Hi, we want a small programming robot toy for nurseries and families, ages three and up, with no screen and no app. The child taps moves in on top, presses play, and it drives them over our printed maps, talking and lighting up. There are nine commands: forward, back, left, right, play, repeat, clear, record and dance. The maps have 100 mm squares and an invisible infrared dot code that it has to read. One command is one 100 mm step or a quarter turn. A step should take 1.5 seconds at most and land within 3 mm. We'll sell 100,000 a year.

It has to suit one small hand: 100 mm long, 95 wide, 65 high and 160 g at most. Two hours of play on a charge, charged by USB-C. Pens and costumes up to 50 g plug into either side on ordinary 4.8 mm construction-toy pins (hole 7.8 mm deep overall, 6.2 x 0.8 mm recess for the collar). Keys should work at 2 N or less, and a 2 N press anywhere on a key mustn't tip it over. Kids will hold it back while it drives, lean on it with 50 N and shove it along, and knock it off tables. Floors have hair and grit. It must pass EN 71 and EN 62115, and the battery must need a tool to reach.

Aim for 14 dollars out of the factory. Our contract maker is a toy moulder with a circuit-board line and buys in small metal parts. They won't run a mould with more than one side action, and assembly is by hand with screwdrivers and small presses.

The designer's answer:

The hard cases are easy to list. The robot must step 100 mm accurately, fit a small hand, and survive a child who leans on it with 50 N and shoves. Driving itself needs very little force.

**Turning over the code**

A quarter turn must leave the robot on its square, so I use two driven wheels and a skid. Four wheels would scrub sideways in every turn, and a steered wheel needs another actuator. A ball caster is an extra part that collects hair. The skid is an 8 mm foot moulded into the lower shell, 34.5 mm behind the axle. I estimate the centre of mass 7.3 mm behind the axle, which puts 7.3 / 34.5 = 21% of the weight on the skid. The map reader looks down midway between the wheels, on the turning axis, so a turn doesn't carry it off its spot.

The track is 55 mm and the tyres are 5 mm wide, which leaves 50 mm between them. Two bought gearmotors end to end, each with a 15 mm can and about 9 mm of gearbox, fill 48 mm of that. Nothing is left for step counting or for the reader's 10.5 mm shroud. They would fit one ahead of the other, but then the price decides: two metal gearboxes a robot against a few grams of moulded gears, at 200,000 drives a year. I buy the bare 12 x 10 x 15 mm brushed motor and mould the gears.

Each drive folds its gears up beside the wheel, with its motor 8.9 mm ahead of the axle and 15.8 mm above it. The left drive is the right one turned half round about the vertical, so its motor lies behind the axle. The cans pass each other with 5.8 mm between them, and one set of moulds makes both drives.

**Steps, torque and the shove**

Four stages of 12 to 40 teeth give (40/12)^4 = 123.5 to 1. At 5,550 rpm the wheel turns at 45 rpm. The tyre is moulded at 35 mm and grows to 35.8 mm on its rim, so the robot runs at 84 mm/s and a step takes 1.2 s. A six-slot disc on the motor's tail gives 112.5 mm / (6 x 123.5) = 0.15 mm a count. Tooth backlash adds about 0.4 mm at the tread.

With 51 g on a tyre and friction of 0.8, the tyre slips at about 0.5 N x 0.8 x 17.9 mm = 7 mN m. The motor gives 4 mN m an ampere above 0.04 A idle. At 0.09 A and 66% gear efficiency that is 16 mN m at the wheel, and at the driver's 0.2 A limit it is 52 mN m. If a child holds the robot back, the tyres slip. If the child also presses it down, the limit caps the torque and the controller can time out the stall.

The shove is worse. With 25 N on one tyre, the floor can put 25 x 0.8 x 17.9 = 358 mN m into the wheel. On the last gear's 8 mm pitch radius that is 45 N, or about 170 MPa in a module 0.4 tooth. The teeth would break, so each wheel has a slip clutch: two spring arms of the hub sit in a notched star on the axle. It ratchets at about 60 mN m, which leaves 7.5 N and about 28 MPa on the teeth. It also sits above the motor's 52 mN m, so driving alone doesn't slip it.

Nylon and acetal gears alternate along the train, so like never meshes with like. The 3 mm steel axle runs in two bronze bushes. It is weakest where it narrows to 2.8 mm for the wheel. There 25 N on the tyre and a sideways shove of 20 N at the tread give 25 x 2.8 + 20 x 17.9 = 428 N mm, or about 200 MPa, which needs a test. A child leaning right over one wheel doubles that, and cold-drawn C10C yields at about 300 MPa, so the axle needs a stronger steel. A closed case keeps hair out of the teeth. Two of its three lugs stand on lower-shell posts close to the wheel.

**Pressed from above**

Nine separate switches would each need placing and soldering. One silicone mat with carbon pills does the same work over contacts on the main board, which lies level above the motors. A key travels 1.8 mm and makes contact after 0.6 mm. A key pressed at its edge rocks and still moves 0.9 mm in the middle.

A hard press must not end on the board. The keys stop on a black baffle hung from the upper shell by eight heat stakes. Even if one 1.6 mm stake took all of 50 N, it would see 25 MPa. The baffle hangs only 0.2 mm clear of the mat, so its bending under a round key has still to be worked out. The same baffle keeps the keys in and separates the eight lamps.

Pressing at the front edge of the forward key tips the robot onto a nose pad after less than three degrees. Two more pads beside the wheels bear if a fall or a foot flattens a tyre. Another two, under the rear corners, catch the robot when a rear round key is pressed with an add-on on that side.

**Shell, power and leads**

The body is two ABS shells, 2 mm thick and split level with the power key. Rear panel, face panel and side pieces are trapped between them, so four screws from below close everything and no mould needs a slide for the end and side openings. Only the gear case uses a side action, for its lug holes.

Three rechargeable AAA cells weigh about 36 g. I take one 10.5 g lithium pouch of 500 mAh, upright above the speaker's rear edge. Adding up the parts gives about 144 g against my 130 g design figure, and AAA cells would push that sum to about 170 g. The USB-C socket sits on an upright board behind the rear panel, 0.4 mm behind the rim of its opening. A plug allows 0.45 mm, so the tolerances of panel and board must be added up.

The motors don't move in the body, so no lead crosses a joint. No lead is fixed to the upper shell, and those to the main board plug in at its edges. Notches in the carrier keep the leads off the slotted discs.

Assembly runs upward: speaker, carrier with reader, both drives, cell in its ribbon, main board, then panels and side pieces. The upper shell is loaded upside down with lens, keys and baffle, staked, and set on. Staking needs a heated tip on a small press, which the maker has to confirm. For service, undoing the same four screws lets it lift off with no leads attached. The cell sits under the main board on foam tape, so the board comes off first and the cell has to be peeled out. Prying at a glued pouch can pierce it and start a fire, so a 5 mm polyester ribbon runs under the cell and closes in a loop 4 mm above it. It sits near one end of the cell, so that the tape lets go from there. Its pull has to be tested.

**Against the brief**

- Size, 100 x 95 x 65 mm: met. 87 mm long over eyes and power key, 84 mm wide over the side sockets, 56 mm high.
- Mass, 160 g: met at 130 g by design, and at 144 g by the present sum.
- Step in 1.5 s: met at 1.2 s at steady speed; starting and stopping to be tested.
- Landing within 3 mm: to be tested. Counts and backlash use about 0.5 mm; tyre wear and slip are unknown.
- Dot code and nine commands: provided; reading to be tested on the maps.
- Two hours: to be tested. Nonstop driving takes 0.18 A for the motors and 0.1 A for the electronics, which empties 500 mAh in 1.8 h before speech and lamps are counted. Two hours relies on the pauses while a child keys in moves. With the wheels turning half the time, motors and electronics take 1 h x 0.18 A + 2 h x 0.1 A = 380 mAh. That leaves 120 mAh for speech and lamps, less what stays in the cell at switch-off. If the test falls short, the cell has to grow within the 16 g left under the mass limit, and the body with it, since board posts, left drive and sockets hem the bay in.
- USB-C: socket provided; full seating not yet shown, charging to be tested.
- 50 g at a side socket: met with its centre up to 30 mm outside the socket's face, where it pulls 50 x 41.6 = 2,080 g mm against 130 x 18.8 = 2,440 g mm. A longer add-on can tip the robot, so the buyer has to say how far theirs reach.
- Pin holes: drawn at 4.8 mm with a 6.2 x 0.8 mm recess. The wall of the hole ends 7 mm below the face, and the last 0.8 mm of the 7.8 mm asked for is open room in which the pin's lip springs out; grip to be tested.
- Keys at 2 N: designed for 1.5 N, to be tested.
- No tipping over at 2 N: met, but not without rocking. A press on the forward key's front edge rocks the robot onto its nose pad from about 1.1 N, where it stays. A rear round key's outer edge lifts the far wheel at about 2.5 N. With 50 g on that same side it lifts at 1.6 N or less, and on wheels and skid alone the robot would go over. The rear pads, 0.8 mm clear of the floor and outside the round keys, catch it after less than three degrees. About the line from tyre to pad, 50 g with its centre 30 mm out pulls 50 x 44 = 2,200 g mm against 130 x 28 = 3,640 g mm. Every key lies inside that line, so a press there helps to hold the robot down. The pads may scrape on grit.
- Holding back, a shove under a 50 N lean, falls: to be tested, with the stronger axle. The clutch has only 6 to 8 mN m over the motor's limit, and acetal arms relax with time, so that limit may have to come down. Two press fits hold the wheel endways, the star on the axle and the outer bush in its cover, and both need a pull test.
- Hair and grit: gears enclosed; the wheels and key gaps have no seals, and the reader's opening no window. This stays open: the gear covers need a collar against winding hair, and the reader a clear window.
- EN 71 and EN 62115: to be tested. Battery behind screws: met.
- 14 dollars: not costed; parts and labour must be priced before release. Moulded gears, one drive design for both sides, the single key mat and the trapped panels serve it.

design.py (build123d, millimetres) builds the pieces and their assembly, and ends with product, the parts list, where each made piece names the folder of its shop programs. Part 1 of 2:

FILE: design.py
"""Screen-free coding robot: two wheels and a skid, nine keys on top, a map reader underneath. It drives toward +y."""

import functools
import math
from bisect import bisect
from collections import namedtuple
from itertools import accumulate

from build123d import *


# Body
seam = 27.2  # height of the shell seam above the floor
half_width, crown, belly = 36, 26, 24.1  # from the middle of the seam
half_length = 43
body_fullness, panel_fullness = (5.9, 3.25), (3.9, 3.1)  # powers of the section's oval, across and upward
plan_fullness = 5.5  # the same, seen from above
wall = 2
lean = math.tan(math.radians(1))  # draft of the skin at the seam
reveal = 0.2  # the gap that shows at the seam
lip_inset, lip_height = 1.05, 1.5
skid_d, skid_tip_r, skid_blend = 8, 1.5, 1.4
skid_y = -28.5
nose_pad_y, nose_pad_lift = 31, 0.5  # just clear of the floor; it bears when a key ahead of the axle is pressed
bump_x, bump_lift, belly_pad_d = 19, 1.2, 6.6  # beside each wheel; they bear when a fall or a foot flattens the tyre
rear_pad, rear_pad_lift = (24.5, -26.5), 0.8  # under each rear corner; it bears when a round key is pressed with an add-on on that side
rib_t, corner_r = 1.2, 0.4
seat_play, glue_play, end_play = 0.1, 0.15, 0.2  # a side, across a glued seat, and at each end of what turns

# Thread-forming screws 2 mm, and their bosses
screw_d, screw_head_d, screw_head_h = 2, 3.8, 1.66
pilot_d, clearance_d, boss_d = 1.5, 2.4, 4.4  # a pilot hole has this size at its bottom, and draft
spigot_d, spigot_h = 3.5, 0.5
shell_screws = [(s * x, y) for x, y in ((27, -20), (25.5, 32)) for s in (1, -1)]
post_d, post_bore, post_seat, post_joint, post_top = 6.6, 4.3, 38, 39.5, 40.3

# Rear and face panels; their depths count from the middle of the robot
panel_half, panel_up, panel_down = 25.1, 16.8, 16.3
panel_gap, panel_edge_r = 0.12, 0.4
panel_dome = (370, 135)  # radii across and upward
panel_wall, panel_skirt = 1.8, 1.4
skin_end, room_end = 42.1, 38.6
flange_back, flange_face, flange_lap = 37.05, 38.25, 1
panel_rib_x, panel_rib_reach, panel_rib_depth = 12, 0.9, 3.8
usb_height, usb_opening, usb_corner_r = 11.7, (9, 3), 1.2
usb_mound_foot, usb_mound_top, usb_mound_face, usb_mound_blend = (15.6, 7.5), (11.8, 5.3), 43.1, 1
usb_shell, usb_mouth, usb_length = (8.94, 3.16), (8.34, 2.56), 7.5  # USB Type-C receptacle
usb_lip, usb_setback = 0.25, 0.4  # a Type-C plug needs the receptacle within 0.45 of the face
power_key_size, power_key_gap, power_key_face = (13.4, 7.2), 0.2, 43.15
power_symbol_d, power_symbol_line, power_symbol_depth, power_symbol_gap, power_symbol_slope = 4.4, 0.8, 0.3, 60, 40
panel_pad = 40.8
status_height, status_size = -8, (2.7, 1.5)
eye_x, eye_height, eye_d = 11, 2, 11

# Side pieces; their depths count from the middle of the robot
side_d, side_gap = 32, 0.15
side_y = -6
side_face, side_crown, side_edge_r = 39.4, 0.6, 2.6
mount_height, mount_top_d, mount_face = 4.4, 7.4, 42  # the mound that takes wings, arms and pen holders
mount_foot_height, mount_foot_d = 6.3, 16
mount_bore, mount_depth, mount_relief = 4.8, 7.8, (6.2, 0.8)  # LEGO Technic pin hole: the collar sinks into the relief, the lip springs out behind the bore
mount_grip_d, mount_rib_d, mount_keyway = 4.7, 0.6, (1.6, 3.2)  # three ribs grip a plain pin; two keyways, wide and deep, keep an add-on from turning
side_back, side_wall, ear_t, ear_h, ear_reach = 32.3, 1.5, 1.2, 8, 2
ledge_w, ledge_height = 18, 12  # behind the rim, above and below the seam

# Keys, lamps and microphone
key_centre_y, key_pitch, petal_radius = -6, 14.3, 15.2
round_key_x, round_key_d, round_key_top = 15.8, 8.7, 55.1
petal_width, petal_top, petal_slope = 12.3, 55.5, 3  # the four direction keys; their tops fall outward
petal_length, petal_corner_r, petal_inner_width = 10, 3.9, 9.6
play_key_d, play_key_top = 10.5, 55.7
key_edge_r = 0.7
key_roof, key_stem_d = 1.5, 1.8
key_seat, key_flange_t, key_flange_lap, key_wall, key_gap, key_travel = 50.2, 0.9, 0.9, 1.3, 0.2, 1.8
mat_t, dome_d, dome_post_d, contact_gap, mat_preload = 1, 7, 3.4, 0.9, 0.3  # contact after 0.6; a key that rocks on its flange still gives half its travel
pill_d, pill_t, vent_size, mat_window = 2.8, 0.5, (1.2, 0.3), (6.6, 3.8)
mat_size, mat_corner_r, mat_pegs, mat_peg_d = (41.6, 42), 7, [(18.5, -13), (-18.5, -13)], 1.8
baffle_gap, baffle_half, baffle_rib_top = 0.2, 22, 49.4  # it hangs clear of mat and board
stake_grid, stake_d, stake_shoulder_d, stake_tail, stake_head, stake_cup_d = 8, 1.6, 2.6, 2.8, (3.2, 0.7), 5.8  # heat stakes between the keys; each tail is melted into a head
lamp_y, lamp_count, lamp_pitch, lamp_d, lamp_cell, lens_seat = 21, 8, 4.6, 3, 3.4, 49.8
mic_y, mic_d, mic_h, boot_d, boot_top, boot_squeeze = 28.5, 4, 1.5, 6.6, 50.4, 0.9

# Boards
main_board_t, rear_board_t, main_board_z = 1.6, 1.2, 43.4
main_board_half, main_board_rear, main_board_front, board_land = 26.5, -26.5, 32.6, 2.9  # the land lies between a hole's middle and the edge
rear_post, front_post_y = (21.3, -25.5), main_board_front - board_land
main_screws = [(11.5, front_post_y), (-rear_post[0], rear_post[1])]
main_pilots = [(-15.5, front_post_y), rear_post]
rear_board_half, rear_board_low, rear_board_high = 18, -11, 15.3
rear_screws = [(s * 14.5, h) for h in (10.5, -7.5) for s in (1, -1)]
switch_size, switch_body_h, switch_h, plunger_d = 6, 3.4, 5, 3
switch_travel, switch_preload = 1.3, 0.4  # the power key rests this far into the switch's stroke
barrier_size, barrier_gap, barrier_legs = (5.5, 2.6, 4.8), 3, (4.55, 2)
Connector = namedtuple("Connector", "pitch plug_t plug_depth plug_proud socket_ends socket_t socket_depth")
picoblade = Connector(1.25, 2.4, 3, 1, 3.2, 3.4, 4.2)  # Molex PicoBlade, right-angle, 1 A a contact
jst_ph = Connector(2, 3.8, 4.85, 2, 5.9, 5.5, 6)  # JST PH, right-angle, 2 A a contact

# Drives, each in its own frame: X along the robot, Y up, Z outward along the axle from the middle of the robot
axle_y, wheel_d, track, tyre_w, tyre_edge_r = 6, 35, 55, 5, 1
rim_d, ridge_d, ridge_w, hub_d, hub_wall, wheel_gap = 30, 32, 1.5, 8.4, 1.4, 0.8
# Slip clutch: two spring arms of the wheel sit in the notches of a star on the axle. They lie still to 0.015 N m, and ratchet at 0.06 N m
star_d, star_notches, notch_depth, sleeve_d = 12, 12, 0.6, 5.6
arm_t, arm_w, arm_gap, arm_room, arm_nose_r, arm_preload = 1.4, 4.5, 0.3, 1.2, 0.3, 0.2
module, pinion_teeth, wheel_teeth, tooth_shift, backlash = 0.4, 12, 40, 0.3, 0.06
dedendum = 1.35  # in modules; the teeth run from 0.1 under to 0.2 over their centres
gear_face, pinion_face, gear_length, gear_boss_d = 1.6, 2.8, 4.65, 3.5
middle_angle, motor_angle = -12, 31  # of the middle gear and the motor, seen from the stacked gears
case_back, case_floor, case_rim, cover_face = 10, 11.5, 21.5, 23
case_room_r, case_wall, thrust_h = 9.1, 1.3, 0.3
case_screws = [(-8.3, -7.2), (18, 17)]
lugs = [(-13.6, 18.4), (23, 18.4), (18, 6.8)]  # X and Z: two close to the wheel, on the lower shell, and one inboard, on the carrier
lug_height, lug_t, lug_w, lug_pilot, gusset_t, gusset_h = 4.5, 2.6, 5.8, 6.5, 1, 9
first_gear_z, middle_gear_z, third_gear_z, axle_gear_z, axle_gear_face = 11.9, 14.3, 16.65, 18.9, 2.2
pin_d, pin_length, pin_start, pin_float, pin_floor, gear_bore = 1.5, 14, 9.1, 0.45, 0.95, 1.62
axle_d, axle_play, axle_start, axle_end = 3, 0.04, 8.5, 29.2  # the journals are ground
collar_d, nose_d = 3.8, 2.8  # knurled seats of the gear and the clutch star
shoulder_d, shoulder_t = 4.8, 0.6  # the gear is pressed home against it
pinion_cap, disc_cap, star_cap = 0.6, 0.8, 1  # floors of blind bores: each is pressed home on its shaft's end
bush_d, bush_length, bush_flange_d, bush_flange_t, bush_boss_d = 5, 3, 7, 0.5, 7.4
motor_d, motor_flats, motor_length, motor_pilot_d, motor_holes = 12, 10, 15, 4, 9  # N20 motor face
motor_shaft_d, motor_knurl_h, motor_shaft_ends, terminal_span, terminal_z = 1, 0.04, (-8.4, 13.2), 8.4, -5.7
motor_screw_sink = 0.15
motor_constant, idle_amps, limit_amps, gear_efficiency = 0.004, 0.04, 0.2, 0.66  # N m an ampere; the driver sets the limit
disc_d, disc_z, disc_t, disc_slots, disc_root_d = 15.2, -7.5, 1, 6, 10
press, light_press = 0.04, 0.015  # interference in plastic, the light one for thin pins; each such seat is also knurled or shut in
tyre_stretch = 0.03

# Carrier and what it holds
carrier_z, carrier_t = 11.5, 2
carrier_fields = [((-24.4, 24.4), (-29, -22.4)), ((-18, 20.3), (-22.4, -9)), ((-9.7, 9.7), (-9, 20.5)), ((-14.8, 14.8), (20.5, 26.2)), ((-18.6, 14.8), (26.2, 32.6))]  # x and y, from the rear
carrier_screws = [(s * x, y) for x, y in ((14.3, -12.2), (11.5, 23.5)) for s in (1, -1)]
keeper_w, keeper_top = 4, 15.6
board_post_d, board_post_bore, board_post_pilot, board_post_web, board_post_draft = 4.6, 2.4, 5.5, 1.5, 0.75
bulkhead_t, bulkhead_xs, bulkhead_y = 1.1, (-14.5, 19), -16.6  # the rear one, which carries the board under the keys
guard_x, guard_start, guard_top = -4.8, 16.5, 27.4  # between the reader's lead and the encoder disc
cell_size, cell_at, cell_play = (32, 9, 20), (2.4, -22.4), (0.6, 1)  # 902030 with its protection board, and room to swell
pad_t, bay_wall, bay_top = 1, 1.3, 24
ribbon_w, ribbon_t, ribbon_x, ribbon_slack = 5, 0.1, 11.5, 4  # a loop round the cell, off its middle and clear of its leads, that pulls it off its tape
speaker_y, speaker_d, speaker_z, speaker_rim_h, speaker_h, magnet_d = -12.2, 23, 6.9, 1.8, 4, 12.5
gasket_t, gasket_bore, grille_hole_d, grille_pitch = 2.5, 17, 2.2, 3.4
speaker_tabs = (-4.5, -20.5)
reader_z, reader_board, reader_barrel_d, reader_length, reader_holes, reader_window_d = 17.5, (11, 19, 1), 8, 11.8, 14, 7.6
lead_d, cell_lead_d = 0.6, 1  # AWG 30 and 26
reader_lead_x, reader_lead_z = -1, 20.8

# Worked out from the above
axle_z = wheel_d / 2
fitted_tyre_d = rim_d + (wheel_d - rim_d * (1 - tyre_stretch)) / math.sqrt(1 + tyre_stretch)  # the tyre is drawn as moulded, and grows on its rim
mount_end = mount_face - mount_depth + mount_relief[1]
floor_z = seam - belly + wall
main_board_top = main_board_z + main_board_t
rear_board_face = usb_mound_face - usb_setback - usb_length
plunger_top, power_key_travel = switch_h - switch_preload, switch_travel - switch_preload
key_bottom = key_seat - key_flange_t
baffle_z, baffle_stop = main_board_top + mat_t + baffle_gap, key_bottom - key_travel
stake_seat = baffle_rib_top - rib_t
stakes = [tuple((Pos(0, key_centre_y) * Rot(0, 0, a) * Pos(stake_grid, y)).position)[:2] for a in (0, 90, 180, 270) for y in (stake_grid, baffle_half)]
skid = ((0, skid_y), 0, skid_d)  # each foot: its place, its height above the floor, its diameter
belly_pads = [((0, nose_pad_y), nose_pad_lift, belly_pad_d), *(((s * bump_x, axle_y), bump_lift, belly_pad_d) for s in (1, -1)),
              *(((s * rear_pad[0], rear_pad[1]), rear_pad_lift, belly_pad_d) for s in (1, -1))]
carrier_top = carrier_z + carrier_t
cell_z = carrier_top + pad_t
stage_ratio = wheel_teeth / pinion_teeth
centres = module * (pinion_teeth + wheel_teeth) / 2
stack_at = (0, centres)
middle_at, motor_at = [(centres * math.cos(math.radians(a)), centres * (1 + math.sin(math.radians(a)))) for a in (middle_angle, motor_angle)]
case_corner = (motor_at[0] - 1, motor_at[1] - 3)
motor_screws = [(motor_at[0] + s * motor_holes / 2, motor_at[1]) for s in (-1, 1)]
collar_span, hub_start = (axle_gear_z, case_rim - end_play - shoulder_t), case_rim + bush_length + end_play
star_z, arm_y = (track + ridge_w) / 2 + seat_play, star_d / 2 + arm_gap
peak_torque = motor_constant * (limit_amps - idle_amps) * stage_ratio ** 4 * gear_efficiency
pinion_z, bush_back = case_floor + thrust_h, case_floor - bush_length
pad_size, pad_corner_r = (cell_size[0] - 2, cell_size[1] - 1), 1
lamps = [((k - (lamp_count - 1) / 2) * lamp_pitch, lamp_y) for k in range(lamp_count)]
petal_places = [Pos(0, key_centre_y) * Rot(0, 0, a) * Pos(0, petal_radius) for a in (0, 90, 180, 270)]  # forward, left, back, right
round_places = [Pos(s * round_key_x, key_centre_y + t * key_pitch) for t in (-1, 1) for s in (-1, 1)]
play_place = Pos(0, key_centre_y)
key_places = [*petal_places, *round_places, play_place]
drives = [Plane((0, axle_y, axle_z), (0, s, 0), (s, 0, 0)) for s in (1, -1)]  # right, left
sides = [Plane((0, side_y, seam), (0, s, 0), (s, 0, 0)) for s in (1, -1)]
rear, front = [Plane((0, 0, seam), (s, 0, 0), (0, -s, 0)) for s in (1, -1)]
shell_posts, carrier_posts = [[tuple(d.from_local_coords((u, 0, z)))[:2] for d in drives for u, z in some] for some in (lugs[:2], lugs[2:])]
lug_seat = axle_z + lug_height
reader_screws = [(0, axle_y + s * reader_holes / 2) for s in (1, -1)]
barriers = [tuple(d.from_local_coords((motor_at[0], 0, disc_z)))[:2] for d in drives]

# The mouth of each socket: X along its pins, Z the way its leads leave
socket_z, socket_setback, rear_mouth_z = main_board_z - picoblade.socket_t / 2, 0.8, 31
link_x, motor_socket_x, speaker_socket_x, reader_socket_x, cell_socket_x = 7.8, 4.3, -13.9, -6.5, -8.6
front_edge = Plane((0, main_board_front - socket_setback, socket_z), (-1, 0, 0), (0, 1, 0))
rear_edge = Plane((0, main_board_rear + socket_setback, socket_z), (1, 0, 0), (0, -1, 0))
motor_mouths = [Plane(Pos(s * motor_socket_x, 0) * edge.location) for s, edge in ((1, front_edge), (-1, rear_edge))]
reader_mouth = Plane(Pos(reader_socket_x, 0) * front_edge.location)
speaker_mouth, main_link_mouth = [Plane(Pos(x, 0) * rear_edge.location) for x in (speaker_socket_x, link_x)]
rear_link_mouth, cell_mouth = [Plane((x, rear_board_t + kind.socket_t / 2 - rear_board_face, rear_mouth_z), (1, 0, 0), (0, 0, 1)) for x, kind in ((link_x, picoblade), (cell_socket_x, jst_ph))]
motor_lead_z = socket_z - 6 * lead_d

ON_BASE = (Align.CENTER, Align.CENTER, Align.MIN)


# Features that many pieces share

def peg(at, root, tip, d, draft=0.5):
    """A round post along Z, d across at its tip and wider at its root. Taken away, it is a cored hole."""
    height, plane = abs(tip - root), Plane((*at, root), (1, 0, 0), (0, 0, tip - root))
    if not draft:
        return Solid.make_cylinder(d / 2, height, plane)
    return Solid.make_cone(d / 2 + height * math.tan(math.radians(draft)), d / 2, height, plane)


def ramp(*ends):
    """A block between two rectangles, each given as xs, ys and z."""
    def outline(xs, ys, z):
        (x0, x1), (y0, y1) = sorted(xs), sorted(ys)
        return Wire.make_polygon([(x0, y0, z), (x1, y0, z), (x1, y1, z), (x0, y1, z)])
    return Solid.make_loft([outline(*end) for end in ends], ruled=True)


def rib(xs, ys, root, tip, draft=0.5):
    """A wall along Z that spans xs and ys at its tip and is thicker at its root."""
    more = abs(tip - root) * math.tan(math.radians(draft))
    return ramp((*[(min(span) - more, max(span) + more) for span in (xs, ys)], root), (xs, ys, tip))


def about(middle, size):
    return middle - size / 2, middle + size / 2


def prism(outline, start, end, draft=1):
    """The outline, set at height start, drawn to height end and narrowing on the way."""
    with BuildPart() as part:
        extrude(Pos(0, 0, start) * outline, abs(end - start), dir=(0, 0, end - start), taper=draft)
    return part.part


def screw_boss(at, root, seat):
    """A boss with a spigot that locates the piece screwed onto its seat."""
    way = math.copysign(1, seat - root)
    return [peg(at, root, seat, boss_d), peg(at, seat, seat + way * spigot_h, spigot_d, 3)]


def spigot_seat(at, face, through):
    """The hole for a screw, counterbored for the spigot under it."""
    way = math.copysign(1, through - face)
    return [peg(at, face, through, clearance_d, 0), peg(at, face, face + way * (spigot_h + 0.1), spigot_d + 2 * seat_play, 3)]


def oblong(size, more=0):
    with BuildSketch() as sketch:
        SlotOverall(size[0] + 2 * more, size[1] + 2 * more)
    return sketch.sketch


def disc(d):
    return Face(Wire.make_circle(d / 2))


# The skin

def arch(half, high, fullness, steps=14):
    """Half of a full oval, from +half over its top to -half. Both ends lean in by the draft."""
    fine = []
    for k in range(401):
        turn = k * math.pi / 400
        rise = math.sin(turn) ** (2 / fullness[1]) if 0 < k < 400 else 0
        across = math.copysign(abs(math.cos(turn)) ** (2 / fullness[0]), math.cos(turn))
        fine.append(Vector((half - lean * abs(high) * rise) * across, high * rise))
    run = [0, *accumulate((b - a).length for a, b in zip(fine, fine[1:]))]
    spots = [(bisect(run, s := run[-1] * k / steps) - 1, s) for k in range(1, steps)]
    points = [fine[0], *(fine[i] + (fine[i + 1] - fine[i]) * ((s - run[i]) / (run[i + 1] - run[i])) for i, s in spots), fine[-1]]
    ways = [Vector(-lean, way * math.copysign(1, high)).normalized() * (run[-1] / steps) for way in (1, -1)]
    return Edge.make_spline(points, ways, parameters=list(range(steps + 1)), scale=False)


def fuller(power, inset):
    """An oval inside another is a little fuller, so that the wall between them stays even."""
    return power * (1 + 0.04 * inset)


def plan_point(angle, inset):
    """The body's outline seen from above, as fractions of its half width and half length."""
    power, c, s = fuller(plan_fullness, inset), math.cos(angle), math.sin(angle)
    reach = (abs(c) ** power + abs(s) ** power) ** (-1 / power)
    return reach * c, reach * s


@functools.cache
def skin(side, inset, end, start):
    """The body above (side 1) or below (-1) the seam: inset from the outside, cut off at y = +-end, beginning start from the seam."""
    length, power = half_length - inset, fuller(plan_fullness, inset)
    last = math.atan2(end / length, (1 - (end / length) ** power) ** (1 / power))
    high, panel_high = (crown, panel_up) if side > 0 else (belly, panel_down)
    sections = []
    for k in range(-11, 12):
        wide, along = plan_point(last * k / 11, inset)
        grown = (wide * half_width - panel_half) / (half_width - panel_half)  # 0 at the panel's edge, 1 amidships
        half, top = wide * (half_width - inset), (panel_high + (high - panel_high) * grown) * (1 - inset / high)
        fullness = [fuller(p + (b - p) * grown, inset) for p, b in zip(panel_fullness, body_fullness)]
        plane = Plane((0, along * length, seam + side * start), (1, 0, 0), (0, -1, -side * lean * along))
        sections.append(plane * Wire([arch(half, side * (top - start), fullness), Edge.make_line((-half, 0), (half, 0))]))
    return Solid.make_loft(sections)


def lip_plug(inset, low, high):
    """All that lies within the lip, between two heights."""
    def outline(z, more):
        points = [plan_point(k * math.pi / 24, inset) for k in range(48)]
        return Wire([Edge.make_spline([(x * (half_width - inset - more), y * (half_length - inset - more), z) for x, y in points], periodic=True)])
    return Solid.make_loft([outline(low, -0.03), outline(high, 0.03)], ruled=True)


def within_wall(side):
    """The body as far as the middle of its wall, and all beyond the seam: bosses and ribs are trimmed to it."""
    return skin(side, wall / 2, room_end + 2, -0.5).fuse(rib((-50, 50), (-50, 50), seam + side * 0.3, seam - side * 25, 0))


def panel_outline(more=0):
    upper, lower = [arch(panel_half + more, high, panel_fullness) for high in (panel_up + more, -panel_down - more)]
    points = [*(upper @ (k / 18) for k in range(18)), *(lower @ (1 - k / 18) for k in range(18))]
    return Face(Wire([Edge.make_spline(points, periodic=True)]))


def shell_openings():
    """The openings for both panels and both side pieces, half in each shell."""
    panel = Solid.extrude(Pos(0, 0, room_end - 0.6) * panel_outline(panel_gap), (0, 0, 20))
    piece = peg((0, 0), side_back - 0.6, half_width + 20, side_d + 2 * side_gap, 0)
    return [rear * panel, front * panel, *(side * piece for side in sides)]


def trap_ribs(side):
    """Ribs behind the panels' flanges; for each side piece a ledge behind its rim, two ribs that clock its ears, and two wedges that press it onto the ledge."""
    root = seam + side * crown
    tip = seam + side * ((panel_up if side > 0 else panel_down) - panel_rib_reach)
    back, ledge, ear_face, ear_edge = flange_back - seat_play, side_back - 0.02, side_back + ear_t, seam + side * (ear_h / 2 + side_gap)
    ribs = [rib(about(x, rib_t), (end * back, end * (back - panel_rib_depth)), root, tip) for x in (panel_rib_x, -panel_rib_x) for end in (1, -1)]
    for s in (1, -1):
        ribs.append(rib((s * (ledge - rib_t), s * ledge), about(side_y, ledge_w), root, seam + side * ledge_height))
        for y in about(side_y, side_d + ear_reach + 0.4):
            ribs.append(rib((s * (ledge - 1), s * half_width), about(y, rib_t), root, ear_edge))
            ribs.append(ramp(((s * (ear_face - 0.05), s * half_width), about(y, rib_t), ear_edge),
                             ((s * (ear_face + 0.6), s * half_width), about(y, rib_t - 0.1), seam + side * (lip_height + 0.5))))
    return ribs


# Shells

def petal_outline(more=0):
    """A direction key, broad at its outer end, which lies toward +Y."""
    outer, inner, y = [size / 2 - petal_corner_r for size in (petal_width, petal_inner_width, petal_length)]
    with BuildSketch() as sketch:
        Polygon((-inner, -y), (inner, -y), (outer, y), (-outer, y), align=None)
        offset(amount=petal_corner_r + more)
    return sketch.sketch


def key_outlines(more):
    return [*(p * petal_outline(more) for p in petal_places), *(p * disc(round_key_d + 2 * more) for p in round_places), play_place * disc(play_key_d + 2 * more)]


def top_holes():
    """The guides of the keys, the lamps' holes and the microphone's."""
    above = seam + crown + 0.5
    return [*(prism(o, key_seat - 0.5, above) for o in key_outlines(key_gap + 0.01)),
            *(peg(at, lens_seat, above, lamp_d + 2 * seat_play) for at in lamps), peg((0, mic_y), boot_top - 0.5, above, 1.2)]


@functools.cache
def make_upper_shell(staked=True):
    """The stakes are moulded as plain studs, and melted over once keys and baffle lie in the shell."""
    top = seam + crown
    end_d, end_h = stake_head if staked else (stake_d - 2 * lean * stake_tail, stake_tail)
    with BuildPart() as inside:
        add([prism(o, key_seat, top, -1) for o in key_outlines(key_gap + 1.1)])  # collars that guide the keys
        add([peg(at, top, post_joint, boss_d) for at in shell_screws])
        add([peg(at, top, baffle_rib_top, stake_shoulder_d) for at in stakes])
        add(peg((0, mic_y), top, boot_top - 1.5, boot_d + 2.1))
        add(trap_ribs(1))
        add(within_wall(1), mode=Mode.INTERSECT)
    with BuildPart() as shell:
        add(skin(1, 0, skin_end, reveal / 2))
        add(skin(1, wall, room_end, -1), mode=Mode.SUBTRACT)
        add(lip_plug(lip_inset - seat_play, seam - 0.5, seam + lip_height + 0.3), mode=Mode.SUBTRACT)
        add(shell_openings(), mode=Mode.SUBTRACT)
        add(inside.part)
        add([part for at in stakes for part in (peg(at, baffle_rib_top, stake_seat, stake_d, 1), peg(at, stake_seat, stake_seat - end_h, end_d, 1))])
        add(peg((0, mic_y), boot_top - 2, boot_top, boot_d - 0.2, 3), mode=Mode.SUBTRACT)  # grips the boot
        add(top_holes(), mode=Mode.SUBTRACT)
        add([peg(at, post_joint - 1, post_joint + 9, pilot_d) for at in shell_screws], mode=Mode.SUBTRACT)
    return shell.part


def wheel_openings():
    """The troughs that the wheels run in."""
    r, (near, far) = fitted_tyre_d / 2 + wheel_gap, about(track / 2, tyre_w + 2 * wheel_gap)
    with BuildPart() as trough:
        with BuildSketch(Plane.XZ):
            Polygon((0, near - 0.25), (r, near), (r, far), (0, far + 0.25), align=None)
        revolve(axis=Axis.Z, revolution_arc=-180)
    return [d * trough.part for d in drives]


def screw_wells():
    """The deep wells for the screws that close the shells, and the holes that core the drives' posts out."""
    wells = [hole for at in shell_screws for hole in (peg(at, 0, post_seat, post_bore), peg(at, post_seat - 1, post_joint, clearance_d, 0))]
    return [*wells, *(peg(at, 0, lug_seat - lug_pilot, 2.2) for at in shell_posts)]


def stud(at, lift, d):
    """A round foot under the belly, which ends that far above the floor."""
    with BuildPart() as foot:
        with BuildSketch(Plane.XZ) as section:
            Polygon((0, lift), (d / 2 - 0.05, lift), (d / 2 + 0.1, floor_z + 1), (0, floor_z + 1), align=None)
            fillet(section.vertices().group_by(Axis.Y)[0].sort_by(Axis.X)[-1], skid_tip_r)
        revolve(axis=Axis.Z)
    return Pos(*at) * foot.part


def stud_hollows(thickness):
    """The feet's hollows, which leave a wall of that thickness."""
    return [peg(at, floor_z + 3, lift + thickness, d - 2 * thickness, 2) for at, lift, d in (skid, *belly_pads)]


@functools.cache
def make_lower_shell():
    with BuildPart() as inside:
        add([peg(at, 0, post_top, post_d) for at in shell_screws])
        add([part for at in carrier_screws for part in screw_boss(at, 0, carrier_z)])
        add([part for at in shell_posts for part in screw_boss(at, 0, lug_seat)])
        add([rib(about(s * rear_post[0], rib_t), about(rear_post[1], board_post_d + 1), 0, carrier_z) for s in (1, -1)])  # under the carrier's rear posts
        add(peg((0, speaker_y), 0, speaker_z + speaker_rim_h, speaker_d + 2.6).cut(peg((0, speaker_y), 10, -1, speaker_d + 0.3)))
        add(trap_ribs(-1))
        add(within_wall(-1), mode=Mode.INTERSECT)
    with BuildPart() as shell:
        add(skin(-1, 0, skin_end, reveal / 2))
        add(stud(*skid))
        fillet([e for e in shell.edges(Select.NEW) if e.center().Z > skid_tip_r], skid_blend)
        add([stud(*pad) for pad in belly_pads])
        add(lip_plug(lip_inset, seam - 0.5, seam + lip_height))
        add(skin(-1, wall, room_end, -lip_height - 0.5), mode=Mode.SUBTRACT)
        add([*shell_openings(), *wheel_openings()], mode=Mode.SUBTRACT)
        add(inside.part)
        add(stud_hollows(wall - 0.2), mode=Mode.SUBTRACT)
        add(screw_wells(), mode=Mode.SUBTRACT)
        add([peg(at, post_top + 1, post_joint, boss_d + 2 * seat_play, 3) for at in shell_screws], mode=Mode.SUBTRACT)
        add([peg(at, carrier_z + 1, floor_z + 0.6, pilot_d) for at in carrier_screws], mode=Mode.SUBTRACT)
        add([peg(at, lug_seat + 1, lug_seat - lug_pilot, pilot_d) for at in shell_posts], mode=Mode.SUBTRACT)
        with BuildSketch():  # the reader's window and the speaker's grille
            with Locations((0, axle_y)):
                Circle(reader_window_d / 2)
            with Locations((0, speaker_y)):
                Circle(grille_hole_d / 2)
                for ring in (1, 2):
                    with PolarLocations(ring * grille_pitch, 6 * ring):
                        Circle(grille_hole_d / 2)
        extrude(amount=floor_z + 1, mode=Mode.SUBTRACT)
    return shell.part


# Panels: X across, Y up from the seam, Z outward from the middle of the robot

def panel_dome_solid(face):
    """All behind a gently domed face whose middle lies at that depth."""
    across, upward = panel_dome
    with BuildPart() as dome:
        with BuildSketch(Plane.YZ):
            with BuildLine():
                drop = 20 ** 2 / (2 * upward)
                Bezier((-20, face - drop), (0, face + drop), (20, face - drop))
                Polyline((20, face - drop), (20, 30), (-20, 30), (-20, face - drop))
            make_face()
        revolve(axis=(axis := Axis((0, 0, face - across), (0, 1, 0))), revolution_arc=10)
    return dome.part.rotate(axis, -5)


def panel_taper(more, draft):
    """The panel's outline, drawn out from its flange."""
    rise = half_length + 1 - flange_back
    return Solid.make_loft([(Pos(0, 0, z) * panel_outline(m)).outer_wire() for z, m in ((flange_back, more), (flange_back + rise, more - rise * math.tan(math.radians(draft))))], ruled=True)


def panel_room(thickness):
    """The hollow behind a panel's face of that thickness."""
    return panel_taper(-panel_skirt * thickness / panel_wall, 1) & panel_dome_solid(half_length - thickness)


@functools.cache
def panel_blank():
    with BuildPart() as panel:
        add(panel_taper(0, 0.6))
        add(panel_dome_solid(half_length), mode=Mode.INTERSECT)
        fillet(panel.faces().sort_by(Axis.Z)[-1].edges(), panel_edge_r)
        add(Solid.extrude(Pos(0, 0, flange_back) * panel_outline(flange_lap), (0, 0, flange_face - flange_back)))
        add(panel_room(panel_wall), mode=Mode.SUBTRACT)
    return panel.part


def rear_panel_holes():
    """The holes for the socket, the power key and the status window."""
    with BuildSketch() as opening:
        RectangleRounded(*usb_opening, usb_corner_r)
    with BuildSketch() as pocket:
        RectangleRounded(usb_shell[0] + 0.3, usb_shell[1] + 0.3, usb_corner_r + 0.1)
    inner, outer = panel_pad - 2, usb_mound_face + 0.5
    return [Pos(0, usb_height) * prism(opening.sketch, inner, outer, 0), Pos(0, usb_height) * prism(pocket.sketch, inner, usb_mound_face - usb_lip, 0.5),
            prism(oblong(power_key_size, power_key_gap), inner, outer, 0), Pos(0, status_height) * prism(oblong(status_size, glue_play / 2), inner, outer, 0)]


@functools.cache
def make_rear_panel():
    with BuildPart() as mound:
        loft([Pos(0, usb_height, usb_mound_face - 1.3) * oblong(usb_mound_foot), Pos(0, usb_height, usb_mound_face) * oblong(usb_mound_top)], ruled=True)
        fillet(mound.edges().group_by(Axis.Z)[-1], 0.8)
    with BuildPart() as panel:
        add(panel_blank())
        add(mound.part)
        fillet([e for e in panel.edges(Select.NEW) if e.center().Z > half_length - panel_wall + 0.4], usb_mound_blend)
        add(prism(oblong(power_key_size, 1.6), panel_pad + 1, panel_pad))  # seats for the key's and the window's flanges
        add(Pos(0, status_height) * prism(oblong(status_size, 1.1), panel_pad + 1, panel_pad))
        add([peg(at, panel_pad + 0.3, rear_board_face, boss_d) for at in rear_screws])
        add([peg(at, rear_board_face - 1, rear_board_face + 5.4, pilot_d) for at in rear_screws], mode=Mode.SUBTRACT)
        add(rear_panel_holes(), mode=Mode.SUBTRACT)
    return panel.part


def eye_holes():
    return [peg((x, eye_height), panel_pad - 2, half_length + 0.5, eye_d + glue_play, 0) for x in (eye_x, -eye_x)]


@functools.cache
def make_face_panel():
    with BuildPart() as panel:
        add(panel_blank())
        add([peg((x, eye_height), panel_pad + 0.8, panel_pad - 0.4, eye_d + 2.6, 1) for x in (eye_x, -eye_x)])
        add(eye_holes(), mode=Mode.SUBTRACT)
    return panel.part


@functools.cache
def make_eye():
    r, seat, edge, top = eye_d / 2, panel_pad - 0.4, half_length, half_length + 0.9
    with BuildPart() as eye:
        with BuildSketch(Plane.XZ):
            with BuildLine():
                Polyline((0, top), (0, top - 1.6), (r - 1.4, edge - 1.2), (r - 1.3, seat - 1), (r + 1, seat - 1), (r + 1, seat), (r, seat), (r, edge))
                TangentArc((0, top), (r, edge), tangent=(1, 0))
            make_face()
        revolve(axis=Axis.Z)
    return eye.part


@functools.cache
def make_power_key():
    back, plunger = panel_pad - 1, rear_board_face + plunger_top
    with BuildPart() as key:
        add(prism(oblong(power_key_size), panel_pad, power_key_face, 0.5))
        fillet(key.edges().group_by(Axis.Z)[-1], panel_edge_r)
        add(prism(oblong(power_key_size, 1.1), panel_pad, back))
        add(rib(about(0, switch_size + 1.2), about(0, power_key_size[0]), back, panel_pad), mode=Mode.SUBTRACT)  # clears the switch when the key rocks
        add(prism(oblong(power_key_size, -key_wall), back, power_key_face - key_roof), mode=Mode.SUBTRACT)
        add(peg((0, 0), power_key_face - 1, plunger, key_stem_d))  # bears on the switch
        fillet(key.edges().filter_by_position(Axis.Z, *about(power_key_face - key_roof, 0.01)), corner_r)
        with BuildSketch(Plane.XZ.rotated((0, 0, 90 + power_symbol_gap / 2))):  # the sunk stand-by sign
            with Locations(((power_symbol_d - power_symbol_line) / 2, power_key_face)):
                Trapezoid(power_symbol_line, power_symbol_depth, 90 - power_symbol_slope, rotation=180, align=(Align.CENTER, Align.MIN))
        revolve(axis=Axis.Z, revolution_arc=360 - power_symbol_gap, mode=Mode.SUBTRACT)
        with BuildSketch(Plane.XY.offset(power_key_face)):
            with Locations((0, power_symbol_d / 4 - 0.1)):
                SlotOverall(power_symbol_d * 0.65, power_symbol_line, rotation=90)
        extrude(amount=-power_symbol_depth, taper=power_symbol_slope, mode=Mode.SUBTRACT)
    return key.part


@functools.cache
def make_status_window():
    with BuildPart() as window:
        add(prism(oblong(status_size), panel_pad, half_length - 0.25, 0))
        add(prism(oblong(status_size, 0.8), panel_pad, panel_pad - 1))
        add(prism(oblong(status_size, 0.1), panel_pad - 1, rear_board_face + 1.3))  # leads the light from the lamp
    return window.part


@functools.cache
def make_side_piece():
    def dome(inset):
        r, top = side_d / 2 - inset, side_face - inset
        with BuildPart() as body:
            with BuildSketch(Plane.XZ) as section:
                with BuildLine():
                    Polyline((0, top), (0, side_back), (r, side_back), (r - 0.1, top - side_crown))
                    TangentArc((0, top), (r - 0.1, top - side_crown), tangent=(1, 0))
                make_face()
                fillet(section.vertices().sort_by(Axis.X)[-2], side_edge_r - inset)
            revolve(axis=Axis.Z)
        return body.part

    at, foot = (0, mount_height), side_face - 1.3
    (relief_d, relief_h), (keyway_w, keyway_depth) = mount_relief, mount_keyway
    with BuildPart() as mount:
        loft([Pos(0, mount_foot_height, foot) * disc(mount_foot_d), Pos(*at, mount_face) * disc(mount_top_d)], ruled=True)
        fillet(mount.edges().sort_by(Axis.Z)[-1], 1.5)
    with BuildPart() as piece:
        add(dome(0))
        add(mount.part)
        add(rib(about(0, side_d + 2 * ear_reach), about(0, ear_h), side_back, side_back + ear_t, 0))  # ears
        add(dome(side_wall), mode=Mode.SUBTRACT)
        add(peg((0, mount_height + 0.5), foot - 1, foot + 1, mount_bore + 5.6, 15), mode=Mode.SUBTRACT)  # cores the mound out
        add(peg(at, foot + 1.5, mount_end, mount_bore + 2.4, 1))
        add([peg(at, mount_face + 0.5, mount_end, mount_bore), peg(at, mount_face + 0.5, mount_face - relief_h, relief_d)], mode=Mode.SUBTRACT)
        add(rib(about(0, keyway_w), about(mount_height, relief_d - 0.3), mount_face + 0.5, mount_face - keyway_depth), mode=Mode.SUBTRACT)
        with BuildSketch(Plane.XY.offset(mount_end)):
            with Locations(at), PolarLocations((mount_grip_d + mount_rib_d) / 2, 3):
                Circle(mount_rib_d / 2)
        extrude(amount=mount_depth - relief_h - 2)
    return piece.part


# Keys and lamps

def key_cap(outline, top, slope=0):
    """A hollow cap with a flange under the shell and a stem that bears on the mat."""
    with BuildPart() as key:
        add(prism(outline(0), key_seat, top + 1))
        split(bisect_by=Plane(Location((0, 0, top), (-slope, 0, 0))), keep=Keep.BOTTOM)
        fillet(key.faces().sort_by(Axis.Z)[-1].edges(), key_edge_r)
        add(prism(outline(key_flange_lap), key_bottom, key_seat))
        add(prism(outline(-key_wall), key_bottom, top - key_roof), mode=Mode.SUBTRACT)
        add(peg((0, 0), top - 1, key_bottom, key_stem_d, 1))
        fillet(key.edges().filter_by_position(Axis.Z, *about(top - key_roof, 0.01)), corner_r)
    return key.part


@functools.cache
def make_direction_key():
    return key_cap(petal_outline, petal_top, petal_slope)


@functools.cache
def make_round_key():
    return key_cap(lambda more: disc(round_key_d + 2 * more), round_key_top)


@functools.cache
def make_play_key():
    return key_cap(lambda more: disc(play_key_d + 2 * more), play_key_top)


@functools.cache
def make_key_mat():
    r, post, top = dome_d / 2, dome_post_d / 2, key_bottom + mat_preload - main_board_top
    with BuildPart() as dome:
        with BuildSketch(Plane.XZ):
            Polygon((0, contact_gap + pill_t), (pill_d / 2, contact_gap + pill_t), (post - 0.2, top - 2.1), (post + 0.1, top - 2.1), (r - 0.6, mat_t - 0.1), (r - 0.55, 0),
                    (r + 0.2, 0), (r + 0.2, mat_t), (r, mat_t), (post + 0.1, top - 1.4), (post, top), (0, top), align=None)
        revolve(axis=Axis.Z)
    with BuildPart() as mat:
        with BuildSketch():
            with Locations((0, key_centre_y)):
                RectangleRounded(*mat_size, mat_corner_r)
            with Locations(*[p.position for p in key_places]):
                Circle(r, mode=Mode.SUBTRACT)
            with Locations(*barriers):  # room for the light barriers' legs
                RectangleRounded(*mat_window, 0.8, mode=Mode.SUBTRACT)
        extrude(amount=mat_t)
        with Locations(*[p.position for p in key_places]):
            add(dome.part)
        with BuildSketch():  # grooves that let the air out of the domes
            with Locations((0, key_centre_y)), GridLocations((round_key_x + petal_radius) / 2, 0, 3, 1):
                Rectangle(vent_size[0], mat_size[1] + 1)
        extrude(amount=vent_size[1], mode=Mode.SUBTRACT)
        add([peg(at, 0, -main_board_t, mat_peg_d, 0) for at in mat_pegs])
    return mat.part


def lamp_cells():
    return [rib(about(x, lamp_cell), about(y, lamp_cell), main_board_top - 0.5, lens_seat + 0.5) for x, y in lamps]


def stake_holes():
    """The stakes' holes, each with a recess for its head."""
    return [hole for at in stakes for hole in (peg(at, baffle_z, stake_seat, stake_head[0] + 0.4, 1), peg(at, stake_seat, baffle_rib_top, stake_d + 2 * seat_play, 0))]


@functools.cache
def make_light_baffle():  # staked into the upper shell: it keeps the keys in, stops them, and parts the lamps
    across, along = about(0, lamp_count * lamp_pitch + 1.3), about(lamp_y, lamp_cell + 2.4)
    back = key_centre_y - baffle_half
    with BuildPart() as baffle:
        with BuildSketch(Plane.XY.offset(baffle_z)) as plate:
            with Locations((0, (back + lamp_y) / 2)):
                Rectangle(2 * baffle_half, lamp_y - back)
            chamfer(plate.vertices().group_by(Axis.Y)[0], mat_corner_r)  # clear of the board's screw
            fillet(plate.vertices(), 2)
            with Locations(*[p.position for p in key_places]):
                Circle(dome_d / 2 + 0.3, mode=Mode.SUBTRACT)
        extrude(amount=baffle_stop - baffle_z)
        for line in (stake_grid, -stake_grid):
            add(rib(about(line, rib_t), about(key_centre_y, 2 * baffle_half), baffle_stop, baffle_rib_top))
            add(rib(about(0, 2 * baffle_half), about(key_centre_y + line, rib_t), baffle_stop, baffle_rib_top))
        add([peg(at, baffle_z, baffle_rib_top, stake_cup_d, 1) for at in stakes])
        add([rib(across, along, baffle_z, lens_seat), rib(across, along, baffle_z, main_board_top + baffle_gap, 1.9)])
        add([*lamp_cells(), *stake_holes()], mode=Mode.SUBTRACT)
    return baffle.part


@functools.cache
def make_indicator_lens():
    with BuildPart() as lens:
        add([peg(at, lens_seat + 1, seam + crown - 0.1, lamp_d - 0.05) for at in lamps])
        fillet(lens.edges().group_by(Axis.Z)[-1], 0.4)
        add(Pos(0, lamp_y) * prism(oblong((lamp_count * lamp_pitch, lamp_cell + 1.4)), lens_seat, lens_seat + 1))
    return lens.part


@functools.cache
def make_microphone_boot():  # seals on the board, round the microphone, and on the shell
    high, bore = boot_top - main_board_top + boot_squeeze, mic_d / 2 + 0.4
    with BuildPart() as boot:
        with BuildSketch(Plane.XZ):
            Polygon((bore, 0), (boot_d / 2, 0), (boot_d / 2, high), (1, high), (1.1, mic_h + 1.5), (bore - 0.05, mic_h + 0.5), align=None)
        revolve(axis=Axis.Z)
    return boot.part


# Boards, bare

@functools.cache
def make_main_board():
    half, back, ahead = main_board_half, main_board_rear, main_board_front
    (ear_in, ear_out), ear_end = about(rear_post[0], 2 * board_land), rear_post[1] - board_land
    corners = [(ear_in - 1.5, back), (ear_in, ear_end), (ear_out, ear_end), (ear_out, back + 9), (half, back + 11), (half, ahead - 8), (half - 7, ahead)]
    with BuildPart() as board:
        with BuildSketch() as outline:
            Polygon(*corners, *[(-x, y) for x, y in corners[::-1]], align=None)
            fillet(outline.vertices(), 1.5)
            with Locations(*main_screws, *main_pilots):
                Circle(clearance_d / 2, mode=Mode.SUBTRACT)
            with Locations(*mat_pegs):
                Circle(mat_peg_d / 2, mode=Mode.SUBTRACT)
        extrude(amount=main_board_t)
    return board.part


@functools.cache
def make_rear_board():
    with BuildPart() as board:
        with BuildSketch():
            with Locations((0, (rear_board_low + rear_board_high) / 2)):
                RectangleRounded(2 * rear_board_half, rear_board_high - rear_board_low, 2)
            with Locations(*rear_screws):
                Circle(clearance_d / 2, mode=Mode.SUBTRACT)
        extrude(amount=rear_board_t)
    return board.part


# Drives

def gear_outline(teeth, shift):
    """Involute teeth of 20 degrees with fully rounded roots, the first along +X."""
    angle, pitch_r = math.radians(20), module * teeth / 2
    base_r, root_r, tip_r = pitch_r * math.cos(angle), pitch_r + module * (shift - dedendum), pitch_r + module * (shift + 1)
    thickness = module * (math.pi / 2 + 2 * shift * math.tan(angle)) - backlash

    def flank(r, side):
        pressure = math.acos(min(base_r / r, 1))
        half = thickness / 2 / pitch_r + math.tan(angle) - angle - math.tan(pressure) + pressure
        return Vector(r, 0).rotate(Axis.Z, side * math.degrees(half))

    radii = (base_r, (base_r + tip_r) / 2, tip_r)
    tooth = [Edge.make_three_point_arc(*(flank(r, side) for r in radii)) for side in (-1, 1)]
    tooth.append(Edge.make_line(flank(tip_r, -1), flank(tip_r, 1)))
    tooth.append(Edge.make_three_point_arc(flank(base_r, 1), Vector(root_r, 0).rotate(Axis.Z, 180 / teeth), flank(base_r, -1).rotate(Axis.Z, 360 / teeth)))
    face = Face(Wire([edge.rotate(Axis.Z, 360 * k / teeth) for k in range(teeth) for edge in tooth]))
    return face if face.normal_at().Z > 0 else -face


def lead_in(at, face, way, d, size=0.2):
    """The chamfer at the mouth of a bore that runs from that face along way."""
    return peg(at, face, face + way * size, d, 45)


@functools.cache
def make_motor_pinion():
    length = motor_shaft_ends[1] - pinion_z
    with BuildPart() as pinion:
        extrude(gear_outline(pinion_teeth, tooth_shift), length + pinion_cap)
        add([peg((0, 0), 0, length, motor_shaft_d - light_press, 0), lead_in((0, 0), 0, 1, motor_shaft_d - light_press)], mode=Mode.SUBTRACT)
    return pinion.part


@functools.cache
def make_cluster_gear():
    with BuildPart() as gear:
        extrude(gear_outline(wheel_teeth, -tooth_shift), gear_face)
        extrude(Pos(0, 0, gear_face) * gear_outline(pinion_teeth, tooth_shift), pinion_face)
        add(peg((0, 0), gear_face, gear_length, gear_boss_d, 0))
        add([peg((0, 0), 0, gear_length, gear_bore, 0), lead_in((0, 0), 0, 1, gear_bore)], mode=Mode.SUBTRACT)
    return gear.part


@functools.cache
def make_axle_gear():
    length = collar_span[1] - collar_span[0]
    with BuildPart() as gear:
        extrude(gear_outline(wheel_teeth, -tooth_shift), axle_gear_face)
        add(peg((0, 0), length, axle_gear_face, shoulder_d + 2 * seat_play, 0), mode=Mode.SUBTRACT)
        add([peg((0, 0), 0, length, collar_d - press, 0), lead_in((0, 0), length, -1, collar_d - press, 0.15)], mode=Mode.SUBTRACT)
    return gear.part


@functools.cache
def make_axle():
    with BuildPart() as axle:
        add(peg((0, 0), axle_start, hub_start, axle_d - axle_play, 0))
        chamfer(axle.edges().sort_by(Axis.Z)[0], 0.3)
        add(peg((0, 0), *collar_span, collar_d, 0))  # knurled; driven by the gear
        add(peg((0, 0), collar_span[1], collar_span[1] + shoulder_t, shoulder_d, 0))
        add(peg((0, 0), hub_start, axle_end, nose_d, 0))  # knurled; drives the clutch star
        chamfer(axle.edges().sort_by(Axis.Z)[-1], 0.2)
    return axle.part


@functools.cache
def make_encoder_disc():
    tail, mouth = motor_shaft_ends[0] - disc_z, 1.5 * disc_t
    with BuildPart() as wheel:
        with BuildSketch():
            Circle(disc_d / 2)
            with PolarLocations(disc_root_d / 2, disc_slots):
                Polygon((0, -1.3), (disc_d / 2, -3.4), (disc_d / 2, 3.4), (0, 1.3), align=None, mode=Mode.SUBTRACT)
        extrude(amount=disc_t / 2, both=True)
        add(peg((0, 0), tail - disc_cap, mouth, gear_boss_d, 0))
        add([peg((0, 0), tail, mouth, motor_shaft_d - light_press, 0), lead_in((0, 0), mouth, -1, motor_shaft_d - light_press)], mode=Mode.SUBTRACT)
    return wheel.part


def case_outline(more):
    """The room round the gears and the motor's screws."""
    with BuildSketch() as sketch:
        Polygon((0, 0), middle_at, case_corner, stack_at, align=None)
        offset(amount=case_room_r + more)
    return sketch.sketch


def lug_holes():
    """Cored by a slide from below."""
    return [Plane((u, lug_height, z), (1, 0, 0), (0, 1, 0)) * hole for u, z in lugs for hole in spigot_seat((0, 0), -0.1, lug_t + 0.1)]

@functools.cache
def make_gear_case():
    (near_x, near_z), (far_x, far_z), (back_x, back_z) = lugs
    lug_ys = (lug_height, lug_height + lug_t)
    with BuildPart() as case:
        add(prism(case_outline(case_wall), case_rim, case_back, 0.7))
        add([peg(at, case_rim, case_back, boss_d) for at in case_screws])
        add(rib((near_x - lug_w / 2, 0), lug_ys, case_rim, near_z - lug_w / 2))
        add(rib((back_x, far_x + lug_w / 2), lug_ys, case_rim, far_z - lug_w / 2))
        add(rib(about(back_x, lug_w), lug_ys, case_rim, back_z - lug_w / 2))
        with BuildSketch(Plane.XY.offset(case_rim)):  # gussets, beside the screws' heads
            for tip, root in ((near_x - lug_w / 2, -case_room_r + 1.5), (far_x + lug_w / 2, case_screws[1][0])):
                corners = [(tip, lug_ys[1]), (root, lug_ys[1]), (root, lug_ys[1] + gusset_h)]
                Polygon(*(corners if tip < root else corners[::-1]), align=None)
        extrude(amount=-gusset_t)
        cheek = back_x - lug_w / 2 + 0.3
        add(ramp((about(cheek, gusset_t + 0.2), (lug_height - 0.3, lug_ys[1] + gusset_h / 2), case_back), (about(cheek, gusset_t), (lug_height - 0.2, lug_ys[1] + 0.2), back_z - lug_w / 2)))
        add(prism(case_outline(0), case_rim, case_floor, 0.7), mode=Mode.SUBTRACT)
        add([peg(at, case_rim, case_rim + spigot_h, spigot_d, 3) for at in case_screws])
        for way in (1, -1):  # clock the motor by its flats
            near = motor_at[1] + way * (motor_flats / 2 + seat_play)
            add(rib(about(motor_at[0], 6), (near, near + way * 1.1), case_back, case_back - 3))
        add(peg((0, 0), case_back, bush_back + bush_flange_t, bush_boss_d))
        add(peg((0, 0), 0, case_rim, bush_d - press, 0), mode=Mode.SUBTRACT)
        add(lead_in((0, 0), bush_back + bush_flange_t, 1, bush_d - press, 0.3), mode=Mode.SUBTRACT)
        for at, mouth in ((stack_at, case_floor + thrust_h), (middle_at, middle_gear_z - end_play)):
            add(peg(at, case_floor, mouth, gear_boss_d))
            add(peg(at, case_back, pin_start - pin_floor, gear_boss_d))
            add([peg(at, pin_start, mouth, pin_d - light_press, 0), lead_in(at, mouth, -1, pin_d - light_press)], mode=Mode.SUBTRACT)
        add(peg(motor_at, case_back, case_floor, motor_pilot_d + seat_play, 0), mode=Mode.SUBTRACT)
        for at in motor_screws:
            add([peg(at, case_back, case_floor, 1.7, 0), lead_in(at, case_floor, -1, 1.7, 0.8 + motor_screw_sink)], mode=Mode.SUBTRACT)
        for at in case_screws:
            add([peg(at, case_rim + 1, case_rim - 5.5, pilot_d), peg(at, case_back, case_rim - 6.7, 2)], mode=Mode.SUBTRACT)
        add(lug_holes(), mode=Mode.SUBTRACT)
    return case.part


@functools.cache
def make_gear_cover():
    bush_seat, pin_end = case_rim + bush_length - bush_flange_t, pin_start + pin_length + pin_float
    with BuildPart() as cover:
        add(prism(case_outline(case_wall), case_rim, cover_face))
        add([peg(at, case_rim, cover_face, boss_d + 1, 1) for at in case_screws])
        add(peg((0, 0), cover_face, bush_seat, bush_boss_d))
        add(peg(middle_at, case_rim, middle_gear_z + gear_length + end_play, gear_boss_d))
        add([peg((0, 0), case_rim, bush_seat, bush_d - press, 0), lead_in((0, 0), bush_seat, -1, bush_d - press, 0.3)], mode=Mode.SUBTRACT)
        for at, mouth in ((stack_at, case_rim), (middle_at, middle_gear_z + gear_length + end_play)):
            add(peg(at, cover_face, pin_end + pin_floor, gear_boss_d))
            add([peg(at, mouth, pin_end, pin_d + seat_play, 0), lead_in(at, mouth, 1, pin_d + seat_play)], mode=Mode.SUBTRACT)
        add([hole for at in case_screws for hole in spigot_seat(at, case_rim, cover_face)], mode=Mode.SUBTRACT)
    return cover.part


@functools.cache
def make_clutch_star():
    """Pressed on the axle; the wheel turns on its sleeve and is kept on by its star."""
    end, r = axle_end + star_cap, star_d / 2
    with BuildPart() as star:
        with BuildSketch(Plane.XY.offset(star_z)):
            Circle(r)
            with PolarLocations(r - notch_depth, star_notches):
                Polygon((0, 0), (1, -1), (1, 1), align=None, mode=Mode.SUBTRACT)
        extrude(amount=end - star_z)
        add(peg((0, 0), hub_start, star_z, sleeve_d, 0))
        chamfer(star.edges().sort_by(Axis.Z)[0], 0.3)
        add([peg((0, 0), hub_start, axle_end, nose_d - press, 0), lead_in((0, 0), hub_start, 1, nose_d - press)], mode=Mode.SUBTRACT)
    return star.part


@functools.cache
def make_wheel_hub():
    """Its two clutch arms are mirrored, so that it slips at one torque both ways."""
    (near, far), (low, high), r = about(track / 2, tyre_w), about(track / 2, ridge_w), rim_d / 2
    inner, bore, point = r - hub_wall, sleeve_d / 2 + seat_play / 2, star_d / 2 - notch_depth - arm_preload
    nose = arm_y - point
    with BuildSketch() as arms:
        Polygon((-r, arm_y), (-nose, arm_y), (0, point), (nose, arm_y), (nose, arm_y + arm_t), (-r, arm_y + arm_t), align=None)
        fillet(arms.vertices().sort_by(Axis.Y)[0], arm_nose_r)
        mirror(about=Plane.XZ)
    with BuildSketch() as room:
        Circle(inner)
        add(arms.sketch, mode=Mode.SUBTRACT)
        fillet(room.vertices().filter_by_position(Axis.X, -r, -star_d / 2), corner_r)
    with BuildPart() as hub:
        with BuildSketch(Plane.XZ):
            Polygon((bore + 0.2, hub_start), (hub_d / 2, hub_start), (hub_d / 2, low), (inner, low), (inner, near), (r, near), (r, low), (ridge_d / 2, low), (ridge_d / 2, high),
                    (r, high), (r, far), (inner, far), (inner, high), (bore, high), (bore, hub_start + 0.2), align=None)
        revolve(axis=Axis.Z)
        with BuildSketch(Plane.XY.offset(far)):
            Circle(r)
            add(room.sketch, mode=Mode.SUBTRACT)
        extrude(amount=-arm_w)
        with BuildSketch(Plane.XY.offset(low)):  # windows in the web, in which the arms bend
            with Locations((nose + arm_room, arm_y + arm_t + arm_room)):
                RectangleRounded(rim_d, arm_y + arm_t + arm_room - hub_d / 2 - 0.1, 0.8, align=Align.MAX)
            mirror(about=Plane.XZ)
            add(room.sketch, mode=Mode.INTERSECT)
        extrude(amount=ridge_w, mode=Mode.SUBTRACT)
        add(lead_in((0, 0), far, -1, 2 * point, 0.5), mode=Mode.SUBTRACT)  # the star spreads the arms as it goes in
    return hub.part


@functools.cache
def make_tyre():
    bore = rim_d / 2 * (1 - tyre_stretch)
    with BuildPart() as tyre:
        with BuildSketch(Plane.XZ) as section:
            with Locations((bore, 0)):
                Rectangle(wheel_d / 2 - bore, tyre_w, align=(Align.MIN, Align.CENTER))
                Rectangle((ridge_d - rim_d) / 2, ridge_w, align=(Align.MIN, Align.CENTER), mode=Mode.SUBTRACT)
            fillet(section.vertices().group_by(Axis.X)[-1], tyre_edge_r)
        revolve(axis=Axis.Z)
    return tyre.part


def board_post_bores():
    return [peg(at, carrier_z, main_board_z - board_post_pilot, board_post_bore, board_post_draft) for at in main_screws]


@functools.cache
def make_drive_carrier():
    """It carries the main board on four posts and a bulkhead. The leads pass the bulkheads in notches, and their slack lies outside, away from the encoder discs."""
    room = [size + play for size, play in zip(cell_size, cell_play)]
    with BuildSketch() as bay:
        with Locations(cell_at):
            RectangleRounded(room[0] + 2 * bay_wall, room[1] + 2 * bay_wall, corner_r)
    with BuildPart() as carrier:
        with BuildSketch(Plane.XY.offset(carrier_z)) as plate:
            for xs, ys in carrier_fields:
                with Locations((xs[0], ys[0])):
                    Rectangle(xs[1] - xs[0], ys[1] - ys[0], align=Align.MIN)
            with Locations(*shell_posts):
                Circle(boss_d / 2 + 0.5, mode=Mode.SUBTRACT)
            fillet(plate.vertices(), corner_r)
        extrude(amount=carrier_t)
        add(prism(bay.sketch, carrier_top, bay_top, 0.5))
        for s in (1, -1):
            keeper = bush_back - 0.4
            add(rib((s * keeper, s * (keeper - rib_t)), about(axle_y, keeper_w), carrier_top, keeper_top))  # shuts the inner bush in
        add([peg(at, carrier_top, main_board_z, board_post_d, board_post_draft) for at in main_screws])
        for x, y in main_pilots:  # two crossed webs under each pilot
            add([rib(about(x, a), about(y, b), carrier_top, main_board_z) for a, b in ((board_post_d, board_post_web), (board_post_web, board_post_d))])
        add([peg(at, main_board_z, main_board_top - 0.2, clearance_d - 0.35, 3) for at in main_pilots])
        add(rib(bulkhead_xs, about(bulkhead_y, bulkhead_t), carrier_top, main_board_z))
        add(rib((main_pilots[0][0], main_screws[0][0]), about(front_post_y, bulkhead_t), carrier_top, main_board_z - picoblade.socket_t - 0.4))
        add(rib((-rear_post[0], cell_at[0] - room[0] / 2), about(rear_post[1], bulkhead_t), carrier_top, bay_top - 1))  # ties the free post to the bay
        add(rib(about(guard_x, bulkhead_t), (guard_start, front_post_y), carrier_top, guard_top))
        for x, y, ways, z in ((motor_socket_x, front_post_y, 2, motor_lead_z), (-motor_socket_x, bulkhead_y, 2, motor_lead_z), (reader_lead_x, front_post_y, 4, reader_lead_z)):
            add(rib(about(x, ways * picoblade.pitch - 0.2), about(y, 2), main_board_z, z - lead_d), mode=Mode.SUBTRACT)
        add(rib(about(cell_at[0], room[0]), about(cell_at[1], room[1]), bay_top, carrier_top), mode=Mode.SUBTRACT)
        add([part for at in carrier_posts for part in screw_boss(at, carrier_top, lug_seat)])
        add([peg(at, carrier_top, reader_z, boss_d) for at in reader_screws])
        add(peg((0, axle_y), carrier_z, floor_z + 0.3, reader_barrel_d + 2.5))  # the reader's shroud
        add(peg((0, speaker_y), carrier_z, speaker_z + speaker_h, magnet_d - 2))  # presses on the speaker
        add(peg((0, speaker_y), speaker_z, carrier_z, magnet_d - 4.4), mode=Mode.SUBTRACT)
        add(peg((0, axle_y), reader_z, floor_z, reader_barrel_d + 3 * seat_play), mode=Mode.SUBTRACT)
        add([hole for at in carrier_posts for hole in (peg(at, lug_seat + 1, lug_seat - lug_pilot, pilot_d), peg(at, carrier_z, lug_seat - lug_pilot, 2.2))], mode=Mode.SUBTRACT)
        add([peg(at, reader_z, carrier_z, pilot_d) for at in reader_screws], mode=Mode.SUBTRACT)
        add([*board_post_bores(), *(peg(at, main_board_z, main_board_z - board_post_pilot, pilot_d) for at in main_screws)], mode=Mode.SUBTRACT)
        add([hole for at in carrier_screws for hole in spigot_seat(at, carrier_z, carrier_top)], mode=Mode.SUBTRACT)
    return carrier.part


@functools.cache
def make_cell_pad():  # foam tape, sticky on both sides
    with BuildPart() as pad:
        with BuildSketch():
            RectangleRounded(*pad_size, pad_corner_r)
        extrude(amount=pad_t)
        add(rib(about(ribbon_x, ribbon_w + 2 * seat_play), about(0, cell_size[1]), pad_t + 0.5, pad_t - ribbon_t, 0), mode=Mode.SUBTRACT)  # the ribbon sinks in here
    return pad.part


@functools.cache
def make_speaker_gasket():
    with BuildPart() as gasket:
        with BuildSketch():
            Circle(speaker_d / 2)
            Circle(gasket_bore / 2, mode=Mode.SUBTRACT)
        extrude(amount=gasket_t)
    return gasket.part


# Bought parts

def turned(*profile):
    with BuildPart() as part:
        with BuildSketch(Plane.XZ):
            Polygon(*profile, align=None)
        revolve(axis=Axis.Z)
    return part.part


def make_screw(length):
    r, head = screw_d / 2, screw_head_d / 2
    with BuildPart() as screw:
        add(turned((0, -length), (0.2, -length), (r, 1.6 - length), (r, 0), (head, 0), (head, 0.96), (1.3, screw_head_h), (0, screw_head_h)))
        with Locations((0, 0, screw_head_h)):
            for angle in (0, 90):
                Box(2, 0.45, 1.8, rotation=(0, 0, angle), mode=Mode.SUBTRACT)
    return screw.part
